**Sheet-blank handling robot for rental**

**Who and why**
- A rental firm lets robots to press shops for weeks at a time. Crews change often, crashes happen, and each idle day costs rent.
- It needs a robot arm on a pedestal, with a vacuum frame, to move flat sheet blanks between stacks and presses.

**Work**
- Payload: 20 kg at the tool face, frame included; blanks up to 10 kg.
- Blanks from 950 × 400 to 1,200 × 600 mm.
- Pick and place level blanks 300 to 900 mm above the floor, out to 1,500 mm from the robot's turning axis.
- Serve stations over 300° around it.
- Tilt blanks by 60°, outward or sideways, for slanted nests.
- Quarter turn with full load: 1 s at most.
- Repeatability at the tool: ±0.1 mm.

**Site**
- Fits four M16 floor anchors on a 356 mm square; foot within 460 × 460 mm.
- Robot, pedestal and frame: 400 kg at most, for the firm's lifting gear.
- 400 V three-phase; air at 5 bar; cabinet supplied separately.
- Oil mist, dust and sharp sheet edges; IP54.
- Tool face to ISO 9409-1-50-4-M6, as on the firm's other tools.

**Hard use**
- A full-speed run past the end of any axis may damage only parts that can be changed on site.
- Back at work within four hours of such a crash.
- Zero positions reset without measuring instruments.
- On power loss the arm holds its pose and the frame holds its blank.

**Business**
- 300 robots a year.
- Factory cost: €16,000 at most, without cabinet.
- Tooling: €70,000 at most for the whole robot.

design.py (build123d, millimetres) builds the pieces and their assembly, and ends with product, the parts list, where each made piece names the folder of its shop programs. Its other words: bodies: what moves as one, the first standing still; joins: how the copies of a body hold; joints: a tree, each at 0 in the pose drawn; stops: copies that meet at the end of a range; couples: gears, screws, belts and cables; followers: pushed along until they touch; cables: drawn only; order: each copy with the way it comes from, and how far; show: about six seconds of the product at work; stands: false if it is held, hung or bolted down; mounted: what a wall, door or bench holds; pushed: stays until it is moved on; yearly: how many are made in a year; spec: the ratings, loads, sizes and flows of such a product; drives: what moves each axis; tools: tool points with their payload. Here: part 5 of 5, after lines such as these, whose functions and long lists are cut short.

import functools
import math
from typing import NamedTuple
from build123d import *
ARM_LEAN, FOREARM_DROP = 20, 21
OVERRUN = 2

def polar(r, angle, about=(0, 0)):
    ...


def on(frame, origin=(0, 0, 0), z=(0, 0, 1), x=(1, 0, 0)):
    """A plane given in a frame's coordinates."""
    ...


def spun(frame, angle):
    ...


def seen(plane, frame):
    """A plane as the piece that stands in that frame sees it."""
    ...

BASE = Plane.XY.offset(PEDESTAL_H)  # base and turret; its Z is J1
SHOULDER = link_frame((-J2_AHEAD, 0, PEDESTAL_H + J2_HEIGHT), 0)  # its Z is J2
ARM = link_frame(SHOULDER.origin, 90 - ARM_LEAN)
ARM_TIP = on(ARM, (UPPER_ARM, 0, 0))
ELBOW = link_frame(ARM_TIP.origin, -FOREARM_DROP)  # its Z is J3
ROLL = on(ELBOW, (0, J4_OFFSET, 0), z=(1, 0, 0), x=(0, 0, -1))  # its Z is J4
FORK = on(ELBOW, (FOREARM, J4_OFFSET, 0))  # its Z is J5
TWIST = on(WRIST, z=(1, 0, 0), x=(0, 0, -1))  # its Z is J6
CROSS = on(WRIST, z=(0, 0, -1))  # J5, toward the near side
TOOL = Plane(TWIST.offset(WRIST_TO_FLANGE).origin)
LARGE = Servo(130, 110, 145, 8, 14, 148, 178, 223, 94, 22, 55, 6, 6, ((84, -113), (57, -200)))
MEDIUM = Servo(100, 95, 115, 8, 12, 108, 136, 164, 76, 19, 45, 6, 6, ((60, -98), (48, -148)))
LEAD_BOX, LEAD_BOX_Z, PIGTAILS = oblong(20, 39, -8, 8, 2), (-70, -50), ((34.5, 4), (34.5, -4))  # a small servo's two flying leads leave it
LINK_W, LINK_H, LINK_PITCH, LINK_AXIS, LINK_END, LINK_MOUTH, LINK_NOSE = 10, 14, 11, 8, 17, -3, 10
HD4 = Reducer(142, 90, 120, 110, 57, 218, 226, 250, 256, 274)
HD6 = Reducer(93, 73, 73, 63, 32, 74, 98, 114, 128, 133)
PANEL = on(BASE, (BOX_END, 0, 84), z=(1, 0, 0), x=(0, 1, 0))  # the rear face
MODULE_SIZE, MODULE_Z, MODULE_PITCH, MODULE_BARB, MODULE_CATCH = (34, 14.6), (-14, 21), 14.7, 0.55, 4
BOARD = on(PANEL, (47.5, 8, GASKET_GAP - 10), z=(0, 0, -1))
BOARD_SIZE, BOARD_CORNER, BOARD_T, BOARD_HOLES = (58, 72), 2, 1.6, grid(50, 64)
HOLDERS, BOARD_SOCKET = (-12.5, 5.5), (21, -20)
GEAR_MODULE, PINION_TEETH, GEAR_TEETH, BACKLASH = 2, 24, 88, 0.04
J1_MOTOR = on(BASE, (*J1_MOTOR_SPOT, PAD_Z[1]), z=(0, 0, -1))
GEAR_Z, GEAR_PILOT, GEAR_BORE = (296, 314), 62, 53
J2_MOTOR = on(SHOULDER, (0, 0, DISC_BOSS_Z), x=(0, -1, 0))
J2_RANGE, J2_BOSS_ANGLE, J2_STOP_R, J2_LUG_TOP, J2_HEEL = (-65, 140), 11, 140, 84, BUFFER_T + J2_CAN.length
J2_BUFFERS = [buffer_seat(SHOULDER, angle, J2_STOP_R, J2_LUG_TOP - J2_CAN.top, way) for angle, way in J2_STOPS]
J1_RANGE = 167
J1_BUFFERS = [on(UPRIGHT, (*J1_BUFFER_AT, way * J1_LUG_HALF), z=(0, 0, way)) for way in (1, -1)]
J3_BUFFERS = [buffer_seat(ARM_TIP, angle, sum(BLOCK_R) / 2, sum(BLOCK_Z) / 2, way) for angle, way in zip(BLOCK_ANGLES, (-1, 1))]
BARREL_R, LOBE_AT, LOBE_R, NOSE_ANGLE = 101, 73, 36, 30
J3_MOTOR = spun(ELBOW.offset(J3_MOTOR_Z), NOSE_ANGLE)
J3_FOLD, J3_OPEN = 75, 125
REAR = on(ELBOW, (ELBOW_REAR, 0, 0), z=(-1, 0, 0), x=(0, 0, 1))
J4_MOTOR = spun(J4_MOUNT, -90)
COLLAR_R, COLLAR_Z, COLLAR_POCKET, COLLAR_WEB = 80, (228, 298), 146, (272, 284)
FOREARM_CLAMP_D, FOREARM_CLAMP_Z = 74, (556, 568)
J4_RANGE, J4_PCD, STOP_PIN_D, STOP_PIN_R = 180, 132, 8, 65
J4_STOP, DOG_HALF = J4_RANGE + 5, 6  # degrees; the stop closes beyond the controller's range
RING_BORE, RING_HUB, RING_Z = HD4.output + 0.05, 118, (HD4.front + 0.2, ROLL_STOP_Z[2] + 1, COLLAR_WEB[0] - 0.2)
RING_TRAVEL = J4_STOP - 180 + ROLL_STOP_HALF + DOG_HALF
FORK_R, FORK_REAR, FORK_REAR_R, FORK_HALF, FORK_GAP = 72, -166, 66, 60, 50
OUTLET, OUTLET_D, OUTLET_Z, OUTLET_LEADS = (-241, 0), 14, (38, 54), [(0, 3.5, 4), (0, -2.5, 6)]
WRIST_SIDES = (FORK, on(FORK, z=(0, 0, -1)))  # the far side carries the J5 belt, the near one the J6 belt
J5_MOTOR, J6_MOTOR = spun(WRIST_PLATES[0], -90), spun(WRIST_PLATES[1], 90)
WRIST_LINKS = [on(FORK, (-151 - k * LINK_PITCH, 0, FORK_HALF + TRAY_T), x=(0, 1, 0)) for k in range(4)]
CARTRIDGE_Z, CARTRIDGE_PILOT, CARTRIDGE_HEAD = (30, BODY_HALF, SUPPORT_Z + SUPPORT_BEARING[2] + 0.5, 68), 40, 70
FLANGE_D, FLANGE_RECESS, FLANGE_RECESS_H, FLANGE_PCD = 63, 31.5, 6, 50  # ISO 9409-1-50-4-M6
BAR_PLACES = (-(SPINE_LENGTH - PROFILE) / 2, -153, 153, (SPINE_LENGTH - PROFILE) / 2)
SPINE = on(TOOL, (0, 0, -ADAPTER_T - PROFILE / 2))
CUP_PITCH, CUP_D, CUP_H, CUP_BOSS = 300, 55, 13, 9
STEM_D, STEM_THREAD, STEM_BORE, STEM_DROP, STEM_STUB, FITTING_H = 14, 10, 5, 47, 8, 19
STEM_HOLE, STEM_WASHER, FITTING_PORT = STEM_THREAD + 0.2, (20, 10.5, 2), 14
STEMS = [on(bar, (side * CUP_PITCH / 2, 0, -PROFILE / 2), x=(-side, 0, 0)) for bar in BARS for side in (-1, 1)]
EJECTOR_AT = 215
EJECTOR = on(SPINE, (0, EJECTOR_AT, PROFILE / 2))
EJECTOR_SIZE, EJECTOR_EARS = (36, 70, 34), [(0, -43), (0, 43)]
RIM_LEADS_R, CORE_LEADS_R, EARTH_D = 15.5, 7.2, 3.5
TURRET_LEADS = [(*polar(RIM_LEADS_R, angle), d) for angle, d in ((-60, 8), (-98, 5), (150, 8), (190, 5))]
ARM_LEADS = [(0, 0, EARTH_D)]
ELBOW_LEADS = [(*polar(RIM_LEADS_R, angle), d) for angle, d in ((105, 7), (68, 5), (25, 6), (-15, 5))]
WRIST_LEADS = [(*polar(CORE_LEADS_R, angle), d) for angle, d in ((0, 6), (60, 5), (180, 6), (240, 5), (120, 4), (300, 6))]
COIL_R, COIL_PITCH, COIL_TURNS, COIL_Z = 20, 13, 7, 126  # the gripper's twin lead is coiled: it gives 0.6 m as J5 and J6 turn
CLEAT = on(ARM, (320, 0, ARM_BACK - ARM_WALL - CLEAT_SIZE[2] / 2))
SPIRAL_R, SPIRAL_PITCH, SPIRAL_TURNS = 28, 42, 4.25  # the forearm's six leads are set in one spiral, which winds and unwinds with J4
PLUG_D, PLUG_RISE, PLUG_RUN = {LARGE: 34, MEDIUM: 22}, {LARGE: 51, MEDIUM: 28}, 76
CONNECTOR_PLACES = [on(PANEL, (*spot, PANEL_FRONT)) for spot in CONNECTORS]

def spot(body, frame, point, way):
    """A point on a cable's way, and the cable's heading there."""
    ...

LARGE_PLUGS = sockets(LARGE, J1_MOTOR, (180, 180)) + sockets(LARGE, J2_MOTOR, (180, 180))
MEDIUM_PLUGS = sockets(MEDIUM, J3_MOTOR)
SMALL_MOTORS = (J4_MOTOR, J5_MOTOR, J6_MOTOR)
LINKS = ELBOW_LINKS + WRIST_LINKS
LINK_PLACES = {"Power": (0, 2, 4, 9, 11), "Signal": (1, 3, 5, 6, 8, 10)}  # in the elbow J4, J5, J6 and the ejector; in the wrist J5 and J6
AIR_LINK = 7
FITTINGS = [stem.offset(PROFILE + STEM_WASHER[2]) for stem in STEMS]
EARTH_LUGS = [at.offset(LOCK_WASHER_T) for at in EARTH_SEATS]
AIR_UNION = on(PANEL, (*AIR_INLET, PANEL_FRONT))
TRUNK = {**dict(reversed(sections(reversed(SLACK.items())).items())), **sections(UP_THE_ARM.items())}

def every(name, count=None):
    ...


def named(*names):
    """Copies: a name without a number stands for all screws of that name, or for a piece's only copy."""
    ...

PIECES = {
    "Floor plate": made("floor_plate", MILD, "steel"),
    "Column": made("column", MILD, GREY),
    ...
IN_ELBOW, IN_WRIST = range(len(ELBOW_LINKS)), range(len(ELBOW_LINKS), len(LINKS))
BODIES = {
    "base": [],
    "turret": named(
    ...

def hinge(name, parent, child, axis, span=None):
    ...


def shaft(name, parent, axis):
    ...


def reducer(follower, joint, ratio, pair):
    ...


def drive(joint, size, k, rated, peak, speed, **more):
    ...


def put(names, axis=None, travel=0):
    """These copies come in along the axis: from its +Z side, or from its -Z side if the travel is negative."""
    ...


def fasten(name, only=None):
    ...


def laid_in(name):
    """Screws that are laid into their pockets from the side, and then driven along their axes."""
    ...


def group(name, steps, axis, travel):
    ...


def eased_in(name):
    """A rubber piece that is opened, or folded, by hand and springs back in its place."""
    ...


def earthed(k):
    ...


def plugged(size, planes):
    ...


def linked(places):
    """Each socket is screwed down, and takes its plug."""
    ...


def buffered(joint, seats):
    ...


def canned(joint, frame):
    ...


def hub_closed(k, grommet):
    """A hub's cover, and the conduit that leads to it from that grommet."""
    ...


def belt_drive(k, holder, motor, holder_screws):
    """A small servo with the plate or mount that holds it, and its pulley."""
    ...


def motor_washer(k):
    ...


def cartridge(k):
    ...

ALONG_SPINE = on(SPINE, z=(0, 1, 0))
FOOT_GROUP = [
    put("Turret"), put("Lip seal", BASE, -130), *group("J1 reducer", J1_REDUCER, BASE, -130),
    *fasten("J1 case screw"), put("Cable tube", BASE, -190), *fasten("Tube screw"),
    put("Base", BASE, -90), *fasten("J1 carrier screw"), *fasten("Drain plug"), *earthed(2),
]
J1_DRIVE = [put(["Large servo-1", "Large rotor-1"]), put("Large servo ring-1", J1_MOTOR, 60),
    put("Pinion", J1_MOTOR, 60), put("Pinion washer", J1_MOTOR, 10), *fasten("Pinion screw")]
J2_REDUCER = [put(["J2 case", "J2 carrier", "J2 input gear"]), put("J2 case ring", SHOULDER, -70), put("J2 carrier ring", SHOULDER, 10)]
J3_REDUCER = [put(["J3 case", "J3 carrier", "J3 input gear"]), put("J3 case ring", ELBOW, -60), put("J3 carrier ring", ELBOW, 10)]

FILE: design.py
ELBOW_GROUP = [
    put("Elbow housing"), *canned(3, ELBOW), *group("J3 reducer", J3_REDUCER, ELBOW, 100), *fasten("J3 case screw"), *fasten("J3 grease plug"),
    *group("J3 motor", [put(["Medium servo", "Medium rotor"]), put("Medium servo ring", J3_MOTOR, 50)], J3_MOTOR, -120),
    *fasten("J3 motor screw"), *fasten("J3 input screw"),
    *group("J4 reducer", [put(["J4 case", "J4 output", "J4 input"]), put("Roll pulley", ROLL, -20), *fasten("J4 pulley screw")], ROLL, 90), *fasten("J4 case screw"),
    put("Roll stop", ROLL, 30), *fasten("Roll stop screw"),
    *group("J4 drive", [*belt_drive(1, "Motor mount", J4_MOTOR, fasten("J4 motor screw")), *motor_washer(1)], ROLL, -200),
    eased_in("J4 belt"), *fasten("Mount screw"),  # the belt is laid on through the hatch, and its tension is read there
    {"put": named("Lead bracket"), "path": [list(ELBOW.y_dir * -12.5), list(ELBOW.z_dir * 135)]}, *fasten("Lead bracket screw"),
]
WRIST_BODY = [
    put("Wrist body"), *group("J6 cartridge", cartridge(2), TWIST, 100), *fasten("Cartridge screw", 1),
    put("J6 wave generator", TWIST, 30), put("Generator washer", TWIST, 15), *fasten("Generator screw"),  # it comes loose with its reducer
    put(["J6 case", "J6 output"], TWIST, 40), *fasten("J6 case screw"), put("Tool flange", TWIST, 15), *fasten("Flange screw"),
    *fasten("Wrist grease plug"),
]
WRIST_GROUP = [
    put("Fork"), *group("wrist body", WRIST_BODY, TWIST, 170),
    put(["J5 case", "J5 output", "J5 input"], FORK, 45), *fasten("J5 case screw"), put("J5 output screw", CROSS, 2 * FORK_HALF),
    put(["Support bearing inner", "Support bearing outer"], CROSS, 20), *group("cross cartridge", cartridge(1), CROSS, 70), *fasten("Cartridge screw", 0),
    *(step for k, side in enumerate(WRIST_SIDES) for step in (
        put(f"Wrist pulley-{k + 1}", side, 20),
        *group(f"J{k + 5} drive", belt_drive(k + 2, f"Motor plate-{k + 1}", SMALL_MOTORS[k + 1], fasten("Wrist motor screw", k)), side, 130),
        put(f"J{k + 5} belt", side, 15), *fasten("Motor plate screw", k),
        put(f"Pulley washer-{k + 4}", side, 10), *fasten("Wrist pulley screw", k), *motor_washer(k + 2),
    )),
]
PANEL_GROUP = [
    put("Connector panel"), put(["Power connector", "Signal connector"], PANEL, 25), *fasten("Connector screw"), put("Air union", PANEL, 25), put("Union nut", PANEL, -20),
    *earthed(1), put(every("Board spacer", 4), PANEL, -10), put("Battery board", PANEL, -10), *fasten("Board screw"),
    put(every("Clamp spacer", 2), PANEL, -10), put("Clamp plate", PANEL, -10), *fasten("Clamp screw"),
    *({"put": [copy], "path": [list(PANEL.z_dir * -38), list(PANEL.y_dir * 100)]} for kind in ("Power", "Signal") for copy in every(f"{kind} module", 3)),
    eased_in("Base clamp"),
]
GRIPPER = [
    put("Spine"), *(put(f"Bar nut-{k}", ALONG_SPINE, travel) for k, travel in ((2, -300), (1, -60), (3, 300), (4, 60))),
    put("Ejector nut-1", ALONG_SPINE, 280), put("Ejector nut-2", ALONG_SPINE, 200),
    put(every("Cross bar", 4), TOOL, -20), *fasten("Bar screw"), put(every("Stem washer", 8), TOOL, -10), put(every("Stem", 8), TOOL, -65),
    put(every("Stem washer", 16)[8:], TOOL, 15), put(every("Stem seal", 8), TOOL, 10), put(every("Stem fitting", 8), TOOL, 15),
    put(every("Stem seal", 16)[8:], TOOL, -10), put(every("Cup", 8), TOOL, -15),
    put("Ejector", TOOL, 10), *fasten("Ejector screw"),
]
# The harness comes complete and tested, and is laid in from the top of the turret, where its four large plugs stay. Its six modules go down J1's tube
# one after the other, and through the gasket and the clamp plate into the connectors. Its other end, with plugs 22 across at most, is threaded through
# each conduit, cover and gasket as it comes to them. The forearm's leads are a harness of their own, and go in from the wrist's end before the fork.
HARNESS = [
    put("Panel gasket", PANEL, 10), *group("panel", PANEL_GROUP, PANEL, 100), *fasten("Panel screw"),
    put("Turret clamp", BASE, 50), *plugged("Large", LARGE_PLUGS),
    {"put": named("Arm cleat"), "path": [list(ARM.z_dir * -8.5), list(ARM.x_dir * -seen(CLEAT, ARM_TIP).origin.X), list(ARM.z_dir * 70)]}, *fasten("Cleat screw"),
    *earthed(3), *hub_closed(1, "Bracket grommet"), *hub_closed(2, "Elbow grommet"), eased_in("Lead grommet"),
    put("Cap gasket", ELBOW, -120), *plugged("Medium", MEDIUM_PLUGS),
    put("Rear gasket", REAR, 15), *group("rear cover", [put("Rear cover"), *linked(IN_ELBOW)], REAR, 30), *fasten("Rear cover screw"),
    put("Outlet grommet", FORK, 25), put("Plug tray", FORK, 15), *fasten("Tray screw"), *linked(IN_WRIST),
]
ORDER = [
    put("Floor plate"), put("Column", BASE, 20), put("Top plate", BASE, 20), put("Foot dowel", BASE, 20), put("Foot seal", BASE, 20),
    *group("foot", FOOT_GROUP, BASE, 30), *fasten("Foot bolt"),
    put("Stop post", BASE, 35), *fasten("Post screw"), *buffered(1, J1_BUFFERS), *canned(2, SHOULDER), *buffered(2, J2_BUFFERS),
    *fasten("J1 grease plug"), *fasten("J2 grease plug"),
    *group("J1 drive", J1_DRIVE, BASE, 110), *fasten("J1 motor screw"), put("Harness bracket", SHOULDER, 50), *fasten("Bracket screw"),
    *group("J2 reducer", J2_REDUCER, SHOULDER, 110), *fasten("J2 case screw"),
    *group("J2 motor", [put(["Large servo-2", "Large rotor-2"]), put("Large servo ring-2", J2_MOTOR, 60)], J2_MOTOR, -110),
    *fasten("J2 motor screw"), *fasten("J2 input screw"),
    put("Upper arm", ARM, 50), *fasten("J2 carrier screw"),
    put("Block dowel", ARM, -20), *group("stop block", [put("Stop block"), *buffered(3, J3_BUFFERS)], ARM, -30), *fasten("Block screw"),
    *group("elbow", ELBOW_GROUP, ELBOW, -30), *fasten("J3 carrier screw"), *fasten("Hub grease plug"),
    put("Stop ring", ROLL, 25),
    *group("collar", [put("Collar"), put("Collar pin", ROLL, -70)], ROLL, 60), *fasten("Collar screw"), put("Guard tube", ROLL, 160), *fasten("Guard screw"),
    put("Forearm dowel", ROLL, 15), put("Forearm", ROLL, 20), *fasten("Forearm screw"), put("Forearm clamp", ROLL, 35),
    put("Fork dowel", ROLL, 15), *group("wrist", WRIST_GROUP, ROLL, 20), *laid_in("Fork screw"),
    *HARNESS, put("Motor cap", ELBOW, -120), *fasten("Cap screw"), *fasten("Cap nose screw"),
    put("Hatch gasket", ELBOW, 15), put("Hatch cover", ELBOW, 15), *fasten("Hatch screw"),
    *(step for k, side in enumerate(WRIST_SIDES) for step in (put(f"Wrist gasket-{k + 1}", side, 45),
        put(f"Wrist cover-{k + 1}", side, 45), *fasten("Wrist cover screw", k))),
    *group("adapter", [put("Adapter plate"), put("Flange dowel", TOOL, 15), put("Spine dowel", TOOL, -15)], TOOL, -15), *fasten("Adapter screw"),
    *group("gripper", GRIPPER, TOOL, -30), *fasten("Spine screw"),
]


# ---------------------------------------------------------------- cables and tubes
def cable(d, finish, *points):
    return {"d": d, "finish": finish, "through": [[body, list(point), list(way)] for body, point, way in points]}


POWER, SIGNAL, EARTH, AIR = "#26282b rubber", "#3a3d42 rubber", "#b5c42a plastic", "#2b2f36 plastic"


def pin(connector, x, row, way=-1):
    """Rows 1 to -1 are a connector's modules; row -2 is its frame's earth terminal."""
    return spot("base", CONNECTOR_PLACES[connector], (x, row * MODULE_PITCH, MODULE_Z[0]), (0, 0, way))


def in_trunk(place, first, last):
    """A lead's points in the trunk, from one of its stations to another."""
    names = list(TRUNK)
    shared = list(TRUNK.values())[names.index(first) : names.index(last) + 1]
    return [(body, at.from_local_coords((*place[:2], 0)), at.z_dir) for body, at in shared]


def lead(place, finish, start, last, *rest):
    """A lead that runs in the trunk from the base up to its point `last`."""
    return cable(place[2], finish, start, *in_trunk(place, "base clamp", last), *rest)


def earth_lug(k, body):
    return spot(body, EARTH_LUGS[k], (0, 15, 2.5), (0, -1, -0.35))


def large_plug(k):
    return spot("turret", LARGE_PLUGS[k], (PLUG_RUN, 0, PLUG_RISE[LARGE]), (-1, 0, 0))


def medium_plug(k):
    return spot("elbow", MEDIUM_PLUGS[k], (0, 0, PLUG_RISE[MEDIUM]), (0, 0, -1))


def link(place, end, way=1):
    """Where a lead meets an in-line connector: its socket at end 1, its plug at end -1. With way -1 the lead leaves it."""
    return spot("elbow" if place in IN_ELBOW else "forearm", LINKS[place], (end * LINK_END, 0, LINK_AXIS), (-end * way, 0, 0))


def beside_the_motor(place, side):
    """Where a lead runs along J4's motor, level with its connector on the rear cover."""
    return spot("elbow", ELBOW, (14, seen(LINKS[place], ELBOW).origin.Y, side * 37), (-side, 0, 0))


def to_the_elbow(place, lead_place, finish, start):
    return lead(lead_place, finish, start, "in the elbow", beside_the_motor(place, 1), link(place, 1))


def spiral(lead_place):
    """A lead's points in the forearm's spiral, a quarter of a turn apart, between the two that lead it out of the bundle and back."""
    at = spun(TRUNK["collar"][1], math.degrees(math.atan2(lead_place[1], lead_place[0])))
    room, turn, quarters = FOREARM_CLAMP_Z[0] - COLLAR_WEB[1], 2 * math.pi * SPIRAL_R, round(4 * SPIRAL_TURNS)
    out, back = (((*polar(14, way * 60), z), (0, 1, 0.6)) for way, z in ((1, 20), (-1, room - 20)))
    steps = [n - quarters / 2 for n in range(quarters + 1)]
    turns = [((*polar(-SPIRAL_R, 90 * n), room / 2 + n * SPIRAL_PITCH / 4), (*polar(-turn, 90 * n + 90), SPIRAL_PITCH)) for n in steps]
    return [spot("forearm", at, *point) for point in (out, *turns, back)]


def through_the_forearm(place, lead_place, finish, *rest):
    down = spot("elbow", ELBOW, (72, 112 + 6 * place, -36), (1, -0.4 - 0.1 * place, 0.2))
    return cable(lead_place[2], finish, link(place, -1, -1), beside_the_motor(place, -1), down,
        *in_trunk(lead_place, "lead bracket", "collar"), *spiral(lead_place), *in_trunk(lead_place, "forearm clamp", "fork"), *rest)


def to_the_tray(k):
    """Past the two motors, and up through the notch to a socket."""
    x, z = seen(WRIST_LINKS[k], FORK).origin.X + 2 * k, 9 * k - 16
    route = [((-235, 15, z * 0.6), (1, 0.35, z / 100)), ((-202, 36, z), (1, 0.6, 0.1 * k)), ((x, 42, 40), (0, 0, 1))]
    return (*(spot("forearm", FORK, *point) for point in route), link(IN_WRIST[k], 1))


def pigtail(k, encoder):
    """A small servo's flying lead, from its box to its plug."""
    place = (encoder, IN_WRIST[1 - encoder], IN_WRIST[3 - encoder])[k]
    start = spot("forearm" if k else "elbow", SMALL_MOTORS[k], (*PIGTAILS[encoder], LEAD_BOX_Z[0]), (0, 0, -1))
    x = seen(LINKS[place], FORK).origin.X
    rising, turning = spot("forearm", FORK, (x, -38, 46), (0, 0, 1)), spot("forearm", FORK, (-134, -37, 10 * encoder - 40), (-1, 0, 0))
    route = ([spot("elbow", ELBOW, (12, seen(LINKS[place], ELBOW).origin.Y, -37), (-1, 0, 0))], [turning, rising], [rising])[k]
    return cable(ELBOW_LEADS[2 + encoder][2], (POWER, SIGNAL)[encoder], start, *route, link(place, -1))

def to_the_gripper(k):
    """Out of the fork's neck, through the coil beside the far cover, and down to the ejector."""
    (x, _), side, turn = OUTLET, OUTLET_LEADS[k][1], 2 * math.pi * COIL_R
    start, quarters = x + 6 + k * COIL_PITCH / 2, range(4 * COIL_TURNS + 2)
    coil = [((start + n * COIL_PITCH / 4, *polar(COIL_R, 90 * n, (0, COIL_Z))), (COIL_PITCH, *polar(turn, 90 * n + 90))) for n in quarters]
    route = [*(((x, side, z), (0, 0, 1)) for z in (OUTLET_Z[0] - 12, OUTLET_Z[1] + 12)), *coil, ((-110, -26 + side, COIL_Z + COIL_R), (1, 0, 0))]
    return (*(spot("forearm", FORK, *point) for point in route),
        spot("tool", EJECTOR, (side, -40, 140), (0, 1, -0.6)), spot("tool", EJECTOR, (2 * side, 0, EJECTOR_SIZE[2]), (0, 0, -1)))


def suction_tube(k):
    """From the ejector along the spine's side slot and the bar's top slot to a stem."""
    bar, side = divmod(k, 2)
    side, y, port = 2 * side - 1, BAR_PLACES[bar], EJECTOR_AT + (-8, -20, 8, 24)[bar]
    way, lane = math.copysign(1, y - port), (2.2, -2.2, 0, 0)[bar]
    along = [((16, port + way * 60, lane), (0, way, 0)), ((16, y - way * 36, lane), (0, way, 0))] if abs(y - port) > 100 else []
    route = [((EJECTOR_SIZE[0] / 2, port, 42), (1, 0, 0)), ((34, port + way * 8, 22), (0.1, way * 0.5, -1)), *along,
        ((36, y - way * 8, -9), (0.8, way * 0.5, -0.6)), ((72, y, -25), (1, 0, 0)), ((105, y, -25), (1, 0, 0))]
    points = [spot("tool", SPINE, (side * x, *rest), (side * dx, *heading)) for (x, *rest), (dx, *heading) in route]
    return cable(4, "clear", *points, spot("tool", FITTINGS[k], (7, 0, FITTING_PORT), (-1, 0, 0)))


# The cabinet stands apart: it holds the isolator and breakers, the six servo drivers, the fused 24 V supply,
#   and the two-channel stop circuit that cuts the drivers and drops the brakes.
# Rails: 400 V three-phase from each driver through the power connector, whose frame takes the earth cores:
#   J1 and J2 7.5 A (22 A peak, 1.5 mm2) and J3 4.2 A (13 A peak, 1 mm2) on its nine 40 A contacts,
#   J4 to J6 1.5 A (4.5 A peak, 0.5 mm2) on nine of its twelve 10 A contacts.
# Through 47 of the signal connector's 51 contacts: 24 V 3.5 A from the cabinet's brake relays, a pair for each motor, which joins its power cable (12);
#   5 V 0.15 A, data and screen from each driver for its encoder (30); 24 V 0.3 A from the cabinet's I/O for the ejector,
#   with one output for its suction valve, one for its blow-off valve, and an input for its vacuum switch (5).
#   3.6 V 0.3 mA from the battery board (fuse 50 mA) joins a pair of each encoder cable behind that connector. Air at 5 bar.
# Each motor and brake has one power cable and each encoder one signal cable, to its own driver.
# They are in-arm torsion cables: thin-wall ETFE cores (2.1 across at 1.5 mm2, 1.4 at 0.5), a served screen and a PUR sheath.
# Earth: panel, base and upper arm have a wire and a screw of their own; turret, elbow and fork are earthed by the motors on their bare seats.
# Between the two clamps in J1 the leads lie loose in a greased sleeve, and twist by 170 degrees a metre.
# J2 and J3 each have 0.75 m between their grommet and the arm's cleat, laid untwisted at mid-range: 140 degrees a metre. J4 has 1.05 m, most of it in the spiral.
# From the fork to the ejector, each of the gripper's two leads wears a braided aramid sleeve against sheet edges, 0.4 thick, which is left out.
CABLES = [
    lead(TURRET_LEADS[0], POWER, pin(0, 8, 1), "on the turret", spot("turret", BASE, (60, 2, 432), (1, 0.1, 0.5)),
        spot("turret", BASE, (150, 18, 482), (1, 0, 0.3)), large_plug(0)),
    lead(TURRET_LEADS[1], SIGNAL, pin(1, 8, 1), "on the turret", spot("turret", BASE, (60, -6, 480), (0.5, 0.1, 1)),
        spot("turret", BASE, (128, 14, 572), (1, 0, 0.3)), large_plug(1)),
    lead(TURRET_LEADS[2], POWER, pin(0, 8, 0), "on the turret", spot("turret", BASE, (-24, -40, 408), (-0.4, -1, 0)),
        spot("turret", BASE, (-42, -100, 374), (-0.3, -1, -0.5)), large_plug(2)),
    lead(TURRET_LEADS[3], SIGNAL, pin(1, 8, 0), "on the turret", spot("turret", BASE, (-18, -50, 420), (-0.3, -1, 0)),
        spot("turret", BASE, (-46, -180, 392), (-0.1, -1, -0.1)), large_plug(3)),
    lead(ELBOW_LEADS[0], POWER, pin(0, 8, -1), "elbow", spot("elbow", ELBOW, (*polar(117, NOSE_ANGLE), -66), (0, 0, -1)),
        spot("elbow", ELBOW, (*polar(117, NOSE_ANGLE), -86), (0, 0, -1)), medium_plug(0)),
    lead(ELBOW_LEADS[1], SIGNAL, pin(1, 8, -1), "elbow", spot("elbow", ELBOW, (*polar(127, NOSE_ANGLE), -66), (0, 0, -1)),
        spot("elbow", ELBOW, (*polar(127, NOSE_ANGLE), -120), (0, 0, -1)), medium_plug(1)),
    to_the_elbow(0, ELBOW_LEADS[2], POWER, pin(0, -8, 1)), to_the_elbow(1, ELBOW_LEADS[3], SIGNAL, pin(1, -8, 1)),
    to_the_elbow(2, WRIST_LEADS[0], POWER, pin(0, -8, 0)), through_the_forearm(2, WRIST_LEADS[0], POWER, *to_the_tray(1)),
    to_the_elbow(3, WRIST_LEADS[1], SIGNAL, pin(1, -8, 0)), through_the_forearm(3, WRIST_LEADS[1], SIGNAL, *to_the_tray(0)),
    to_the_elbow(4, WRIST_LEADS[2], POWER, pin(0, -8, -1)), through_the_forearm(4, WRIST_LEADS[2], POWER, *to_the_tray(3)),
    to_the_elbow(5, WRIST_LEADS[3], SIGNAL, pin(1, -8, -1)), through_the_forearm(5, WRIST_LEADS[3], SIGNAL, *to_the_tray(2)),
    to_the_elbow(6, WRIST_LEADS[4], SIGNAL, pin(1, 0, -1)), through_the_forearm(6, WRIST_LEADS[4], SIGNAL, *to_the_gripper(0)),
    to_the_elbow(AIR_LINK, WRIST_LEADS[5], AIR, spot("base", AIR_UNION, (0, 0, -16), (0, 0, -1))),
    through_the_forearm(AIR_LINK, WRIST_LEADS[5], AIR, *to_the_gripper(1)),
    *(pigtail(k, encoder) for k in range(len(SMALL_MOTORS)) for encoder in (0, 1)),
    cable(3, "red plastic", spot("base", BOARD, (*BOARD_SOCKET, BOARD_T + 6), (0, 0, 1)), spot("base", CONNECTOR_PLACES[1], (36, 26, -52), (-1, 0, 0)), pin(1, 0, 1, 1)),
    cable(EARTH_D, EARTH, pin(0, 10, -2), spot("base", CONNECTOR_PLACES[0], (30, -31, -38), (1, -0.1, 0)), earth_lug(0, "base")),
    cable(EARTH_D, EARTH, pin(0, 0, -2), spot("base", BASE, (175, -78, 80), (-1, 0, 0.7)), spot("base", BASE, (92, -18, 134), (-0.3, 1, 0.3)), earth_lug(1, "base")),
    lead(ARM_LEADS[0], EARTH, pin(0, -10, -2), "lower hub", spot("upper arm", ARM, (-22, -26, 132), (-0.8, -0.6, -0.1)),
        spot("upper arm", ARM, (-60, 10, 128), (0, 1, 0)), spot("upper arm", ARM, (-44, 42, 123), (1, 0.1, -0.1)), earth_lug(2, "upper arm")),
    *(suction_tube(k) for k in range(len(STEMS))),
]

J2_POSED, J3_POSED, J5_POSED = ARM_LEAN, ARM_LEAN - FOREARM_DROP, FOREARM_DROP - 90
product = {
    "name": "Six-axis 20 kg handling robot with a vacuum frame",
    "yearly": 300,
    "pieces": PIECES,
    "bodies": BODIES,
    "joins": [  # the flanges of the strain-wave reducers and of the forearm are closed with a film of sealant, which is left out
        ["Column-1", "Floor plate-1", "weld"], ["Column-1", "Top plate-1", "weld"],  # MAG fillet welds all round
        *([copy, piece, "press"] for name, piece in (("Foot dowel", "Top plate-1"), ("Block dowel", "Upper arm-1"),
            ("Forearm dowel", "Collar-1"), ("Collar pin", "Collar-1"), ("Fork dowel", "Forearm-1"),
            ("Flange dowel", "Adapter plate-1"), ("Spine dowel", "Adapter plate-1")) for copy in every(name)),
        *([f"{kind} plug-{k + 1}", f"{kind} socket-{k + 1}", "snap"] for kind, row in LINK_PLACES.items() for k in range(len(row))),
        ["Gear bearing inner-1", "Centre gear-1", "press"], ["Lip seal-1", "Turret-1", "press"],
        ["Base clamp-1", "Clamp plate-1", "press"], ["Turret clamp-1", "Turret-1", "press"], ["Outlet grommet-1", "Fork-1", "press"],
        ["Bracket grommet-1", "Harness bracket-1", "press"], ["Hub grommet-1", "Hub cover-1", "press"], ["Hub grommet-2", "Hub cover-2", "press"],
        ["J2 conduit-1", "Bracket grommet-1", "press"], ["J3 conduit-1", "Elbow grommet-1", "press"],
        ["Conduit tie-1", "J2 conduit-1", "tie"], ["Conduit tie-2", "J3 conduit-1", "tie"],
        ["Lead grommet-1", "Lead bracket-1", "press"], ["Forearm clamp-1", "Forearm-1", "press"],
        *([copy, f"{kind} connector-1", "snap"] for kind in ("Power", "Signal") for copy in every(f"{kind} module", 3)),
        ["Elbow grommet-1", "Elbow housing-1", "press"], ["Foot seal-1", "Top plate-1", "glue"],
        ["Support bearing outer-1", "Fork-1", "press"],
        *([f"Bevel bearing inner-{k + 1}", f"Bevel shaft-{k // 2 + 1}", "press"] for k in range(4)),
    ],
    "joints": [
        hinge("J1", "base", "turret", BASE, [-J1_RANGE, J1_RANGE]),
        hinge("J2", "turret", "upper arm", on(SHOULDER, z=(0, 0, -1)), [J2_RANGE[0] - J2_POSED, J2_RANGE[1] - J2_POSED]),
        hinge("J3", "upper arm", "elbow", ELBOW, [-J3_FOLD - J3_POSED, J3_OPEN - J3_POSED]),
        hinge("J4", "elbow", "forearm", ROLL.offset(HD4.flange), [-J4_RANGE, J4_RANGE]),
        hinge("J5", "forearm", "wrist", FORK, [-115 - J5_POSED, 115 - J5_POSED]),
        hinge("J6", "wrist", "tool", TWIST.offset(HD6.flange), [-360, 360]),
        hinge("J4 stop ring", "forearm", "J4 stop ring", ROLL.offset(RING_Z[1]), [-RING_TRAVEL, RING_TRAVEL]),
        shaft("J1 centre gear", "turret", BASE.offset(GEAR_Z[0])), shaft("J1 rotor", "turret", on(J1_MOTOR, z=(0, 0, -1))),
        shaft("J2 rotor", "turret", J2_MOTOR), shaft("J3 rotor", "elbow", J3_MOTOR),
        shaft("J4 input", "elbow", ROLL.offset(HD4.mount)), shaft("J4 rotor", "elbow", J4_MOTOR),
        shaft("J5 input", "forearm", FORK.offset(FORK_HALF)), shaft("J5 rotor", "forearm", J5_MOTOR),
        shaft("J6 input", "wrist", TWIST.offset(CARTRIDGE_Z[1])), shaft("J6 cross shaft", "wrist", CROSS.offset(CARTRIDGE_Z[1])), shaft("J6 rotor", "forearm", J6_MOTOR),
    ],
    "stops": [  # J5 and J6 have none: the controller ends their travel, and keeps the tool off the floor and the turret
        *({"joint": "J1", "at": way * (J1_RANGE + OVERRUN), "between": [f"J1 buffer-{k}", "Stop post-1"]} for k, way in ((2, -1), (1, 1))),
        *({"joint": "J2", "at": end - J2_POSED, "between": ["Upper arm-1", f"J2 buffer-{k}"]} for k, end in ((2, J2_RANGE[0] - OVERRUN), (1, J2_RANGE[1] + OVERRUN))),
        *({"joint": "J3", "at": end - J3_POSED, "between": [f"J3 crush can-{3 - k}", f"J3 buffer-{k}"]} for k, end in ((2, -J3_FOLD - OVERRUN), (1, J3_OPEN + OVERRUN))),
        # At J4's ends the ring's dog already lies against the roll stop
        *({"joint": "J4", "at": end, "between": ["Collar pin-1", "Stop ring-1"]} for end in (-J4_STOP, J4_STOP)),
        *({"joint": "J4 stop ring", "at": end, "between": ["Stop ring-1", "Collar pin-1"]} for end in (-RING_TRAVEL, RING_TRAVEL)),
    ],
    "followers": [{"joint": "J4 stop ring", "between": ["Stop ring-1", "Roll stop-1"], "pushed": True}],
    "couples": [
        reducer("J1 centre gear", "J1", -36.75, ("J1 input sleeve", "J1 carrier")),
        {"follows": "J1 rotor", "drive": "J1 centre gear", "ratio": -GEAR_TEETH / PINION_TEETH, "between": ["Pinion-1", "Centre gear-1"]},
        reducer("J2 rotor", "J2", -145.61, ("J2 input gear", "J2 carrier")),
        reducer("J3 rotor", "J3", -141, ("J3 input gear", "J3 carrier")),
        reducer("J4 input", "J4", -50, ("J4 input", "J4 output")),
        {"follows": "J4 rotor", "drive": "J4 input", "between": ["Motor pulley-1", "Roll pulley-1"], "belt": "J4 belt-1"},
        reducer("J5 input", "J5", -80, ("J5 input", "J5 output")),
        {"follows": "J5 rotor", "drive": "J5 input", "between": ["Motor pulley-2", "Wrist pulley-1"], "belt": "J5 belt-1"},
        reducer("J6 input", "J6", -50, ("J6 wave generator", "J6 output")),
        {"follows": "J6 cross shaft", "drive": "J6 input", "ratio": -1, "between": ["Mitre gear-1", "Mitre gear-2"]},
        {"follows": "J6 rotor", "drive": "J6 cross shaft", "between": ["Motor pulley-3", "Wrist pulley-2"], "belt": "J6 belt-1"},
    ],
    # Rated and peak: the lower of the reducer's rating and motor x ratio x efficiency (0.8 cycloidal, 0.7 strain wave); a motor's peak is 3 x rated.
    # At full stretch with the payload, J2 and J3 reach top speed in 0.4 s on 2300 and 770 N m; that tilts J1's bearing by 2760 of its 2940 N m,
    # and J4's, with the frame hanging plumb, by 450 of its 580. The motors' heat goes through their flanges into the castings.
    "drives": [
        drive("J1", "Large", 1, 1029, 2940, 200), drive("J2", "Large", 2, 1110, 3060, 190), drive("J3", "Medium", 1, 538, 1610, 198),
        drive("J4", "Small", 1, 71, 210, 375), drive("J5", "Small", 2, 82, 178, 375), drive("J6", "Small", 3, 33, 73, 600, **{"with": "J5"}),
    ],
    "tools": [{"on": "Tool flange-1", "at": list(TOOL.origin), "payload_kg": 20}],
    "cables": CABLES,
    "order": ORDER,
    "show": [
        {"move": {"J2": 28, "J3": 8, "J5": 20}, "seconds": 1.2},
        {"move": {"J2": -5, "J3": 10, "J5": -15}, "seconds": 1},
        {"move": {"J1": 120, "J6": 90}, "seconds": 1.5},
        {"move": {"J2": 20, "J3": 15, "J4": 40, "J5": 30}, "seconds": 1},
        {"move": {"J1": -60, "J2": 0, "J3": 0, "J4": 0, "J5": 0, "J6": -30}, "seconds": 1.8},
        {"move": {"J1": 0, "J6": 0}, "seconds": 0.8},
    ],
    "stands": False,
    "mounted": ["Floor plate-1"],  # by the site's four M16 anchors, inside a guarded cell
    # The mass is an estimate: 230 kg of arm, 104 of pedestal and 7 of gripper
    "spec": {
        "grams": 341000, "volts": 400, "ip": 54, "mates": [["Tool flange-1", f"PCD {FLANGE_PCD}"]],
        # The flow is suction, 0.8 bar below the room's air, from a cup to its tube
        "flows": [{"of": "air", "bar": 0.8, "in": list(STEMS[0].offset(-STEM_DROP - CUP_BOSS - 8).origin),
            "out": list(FITTINGS[0].from_local_coords((5, 0, FITTING_PORT))), "bore": 3.5}],
    },
}
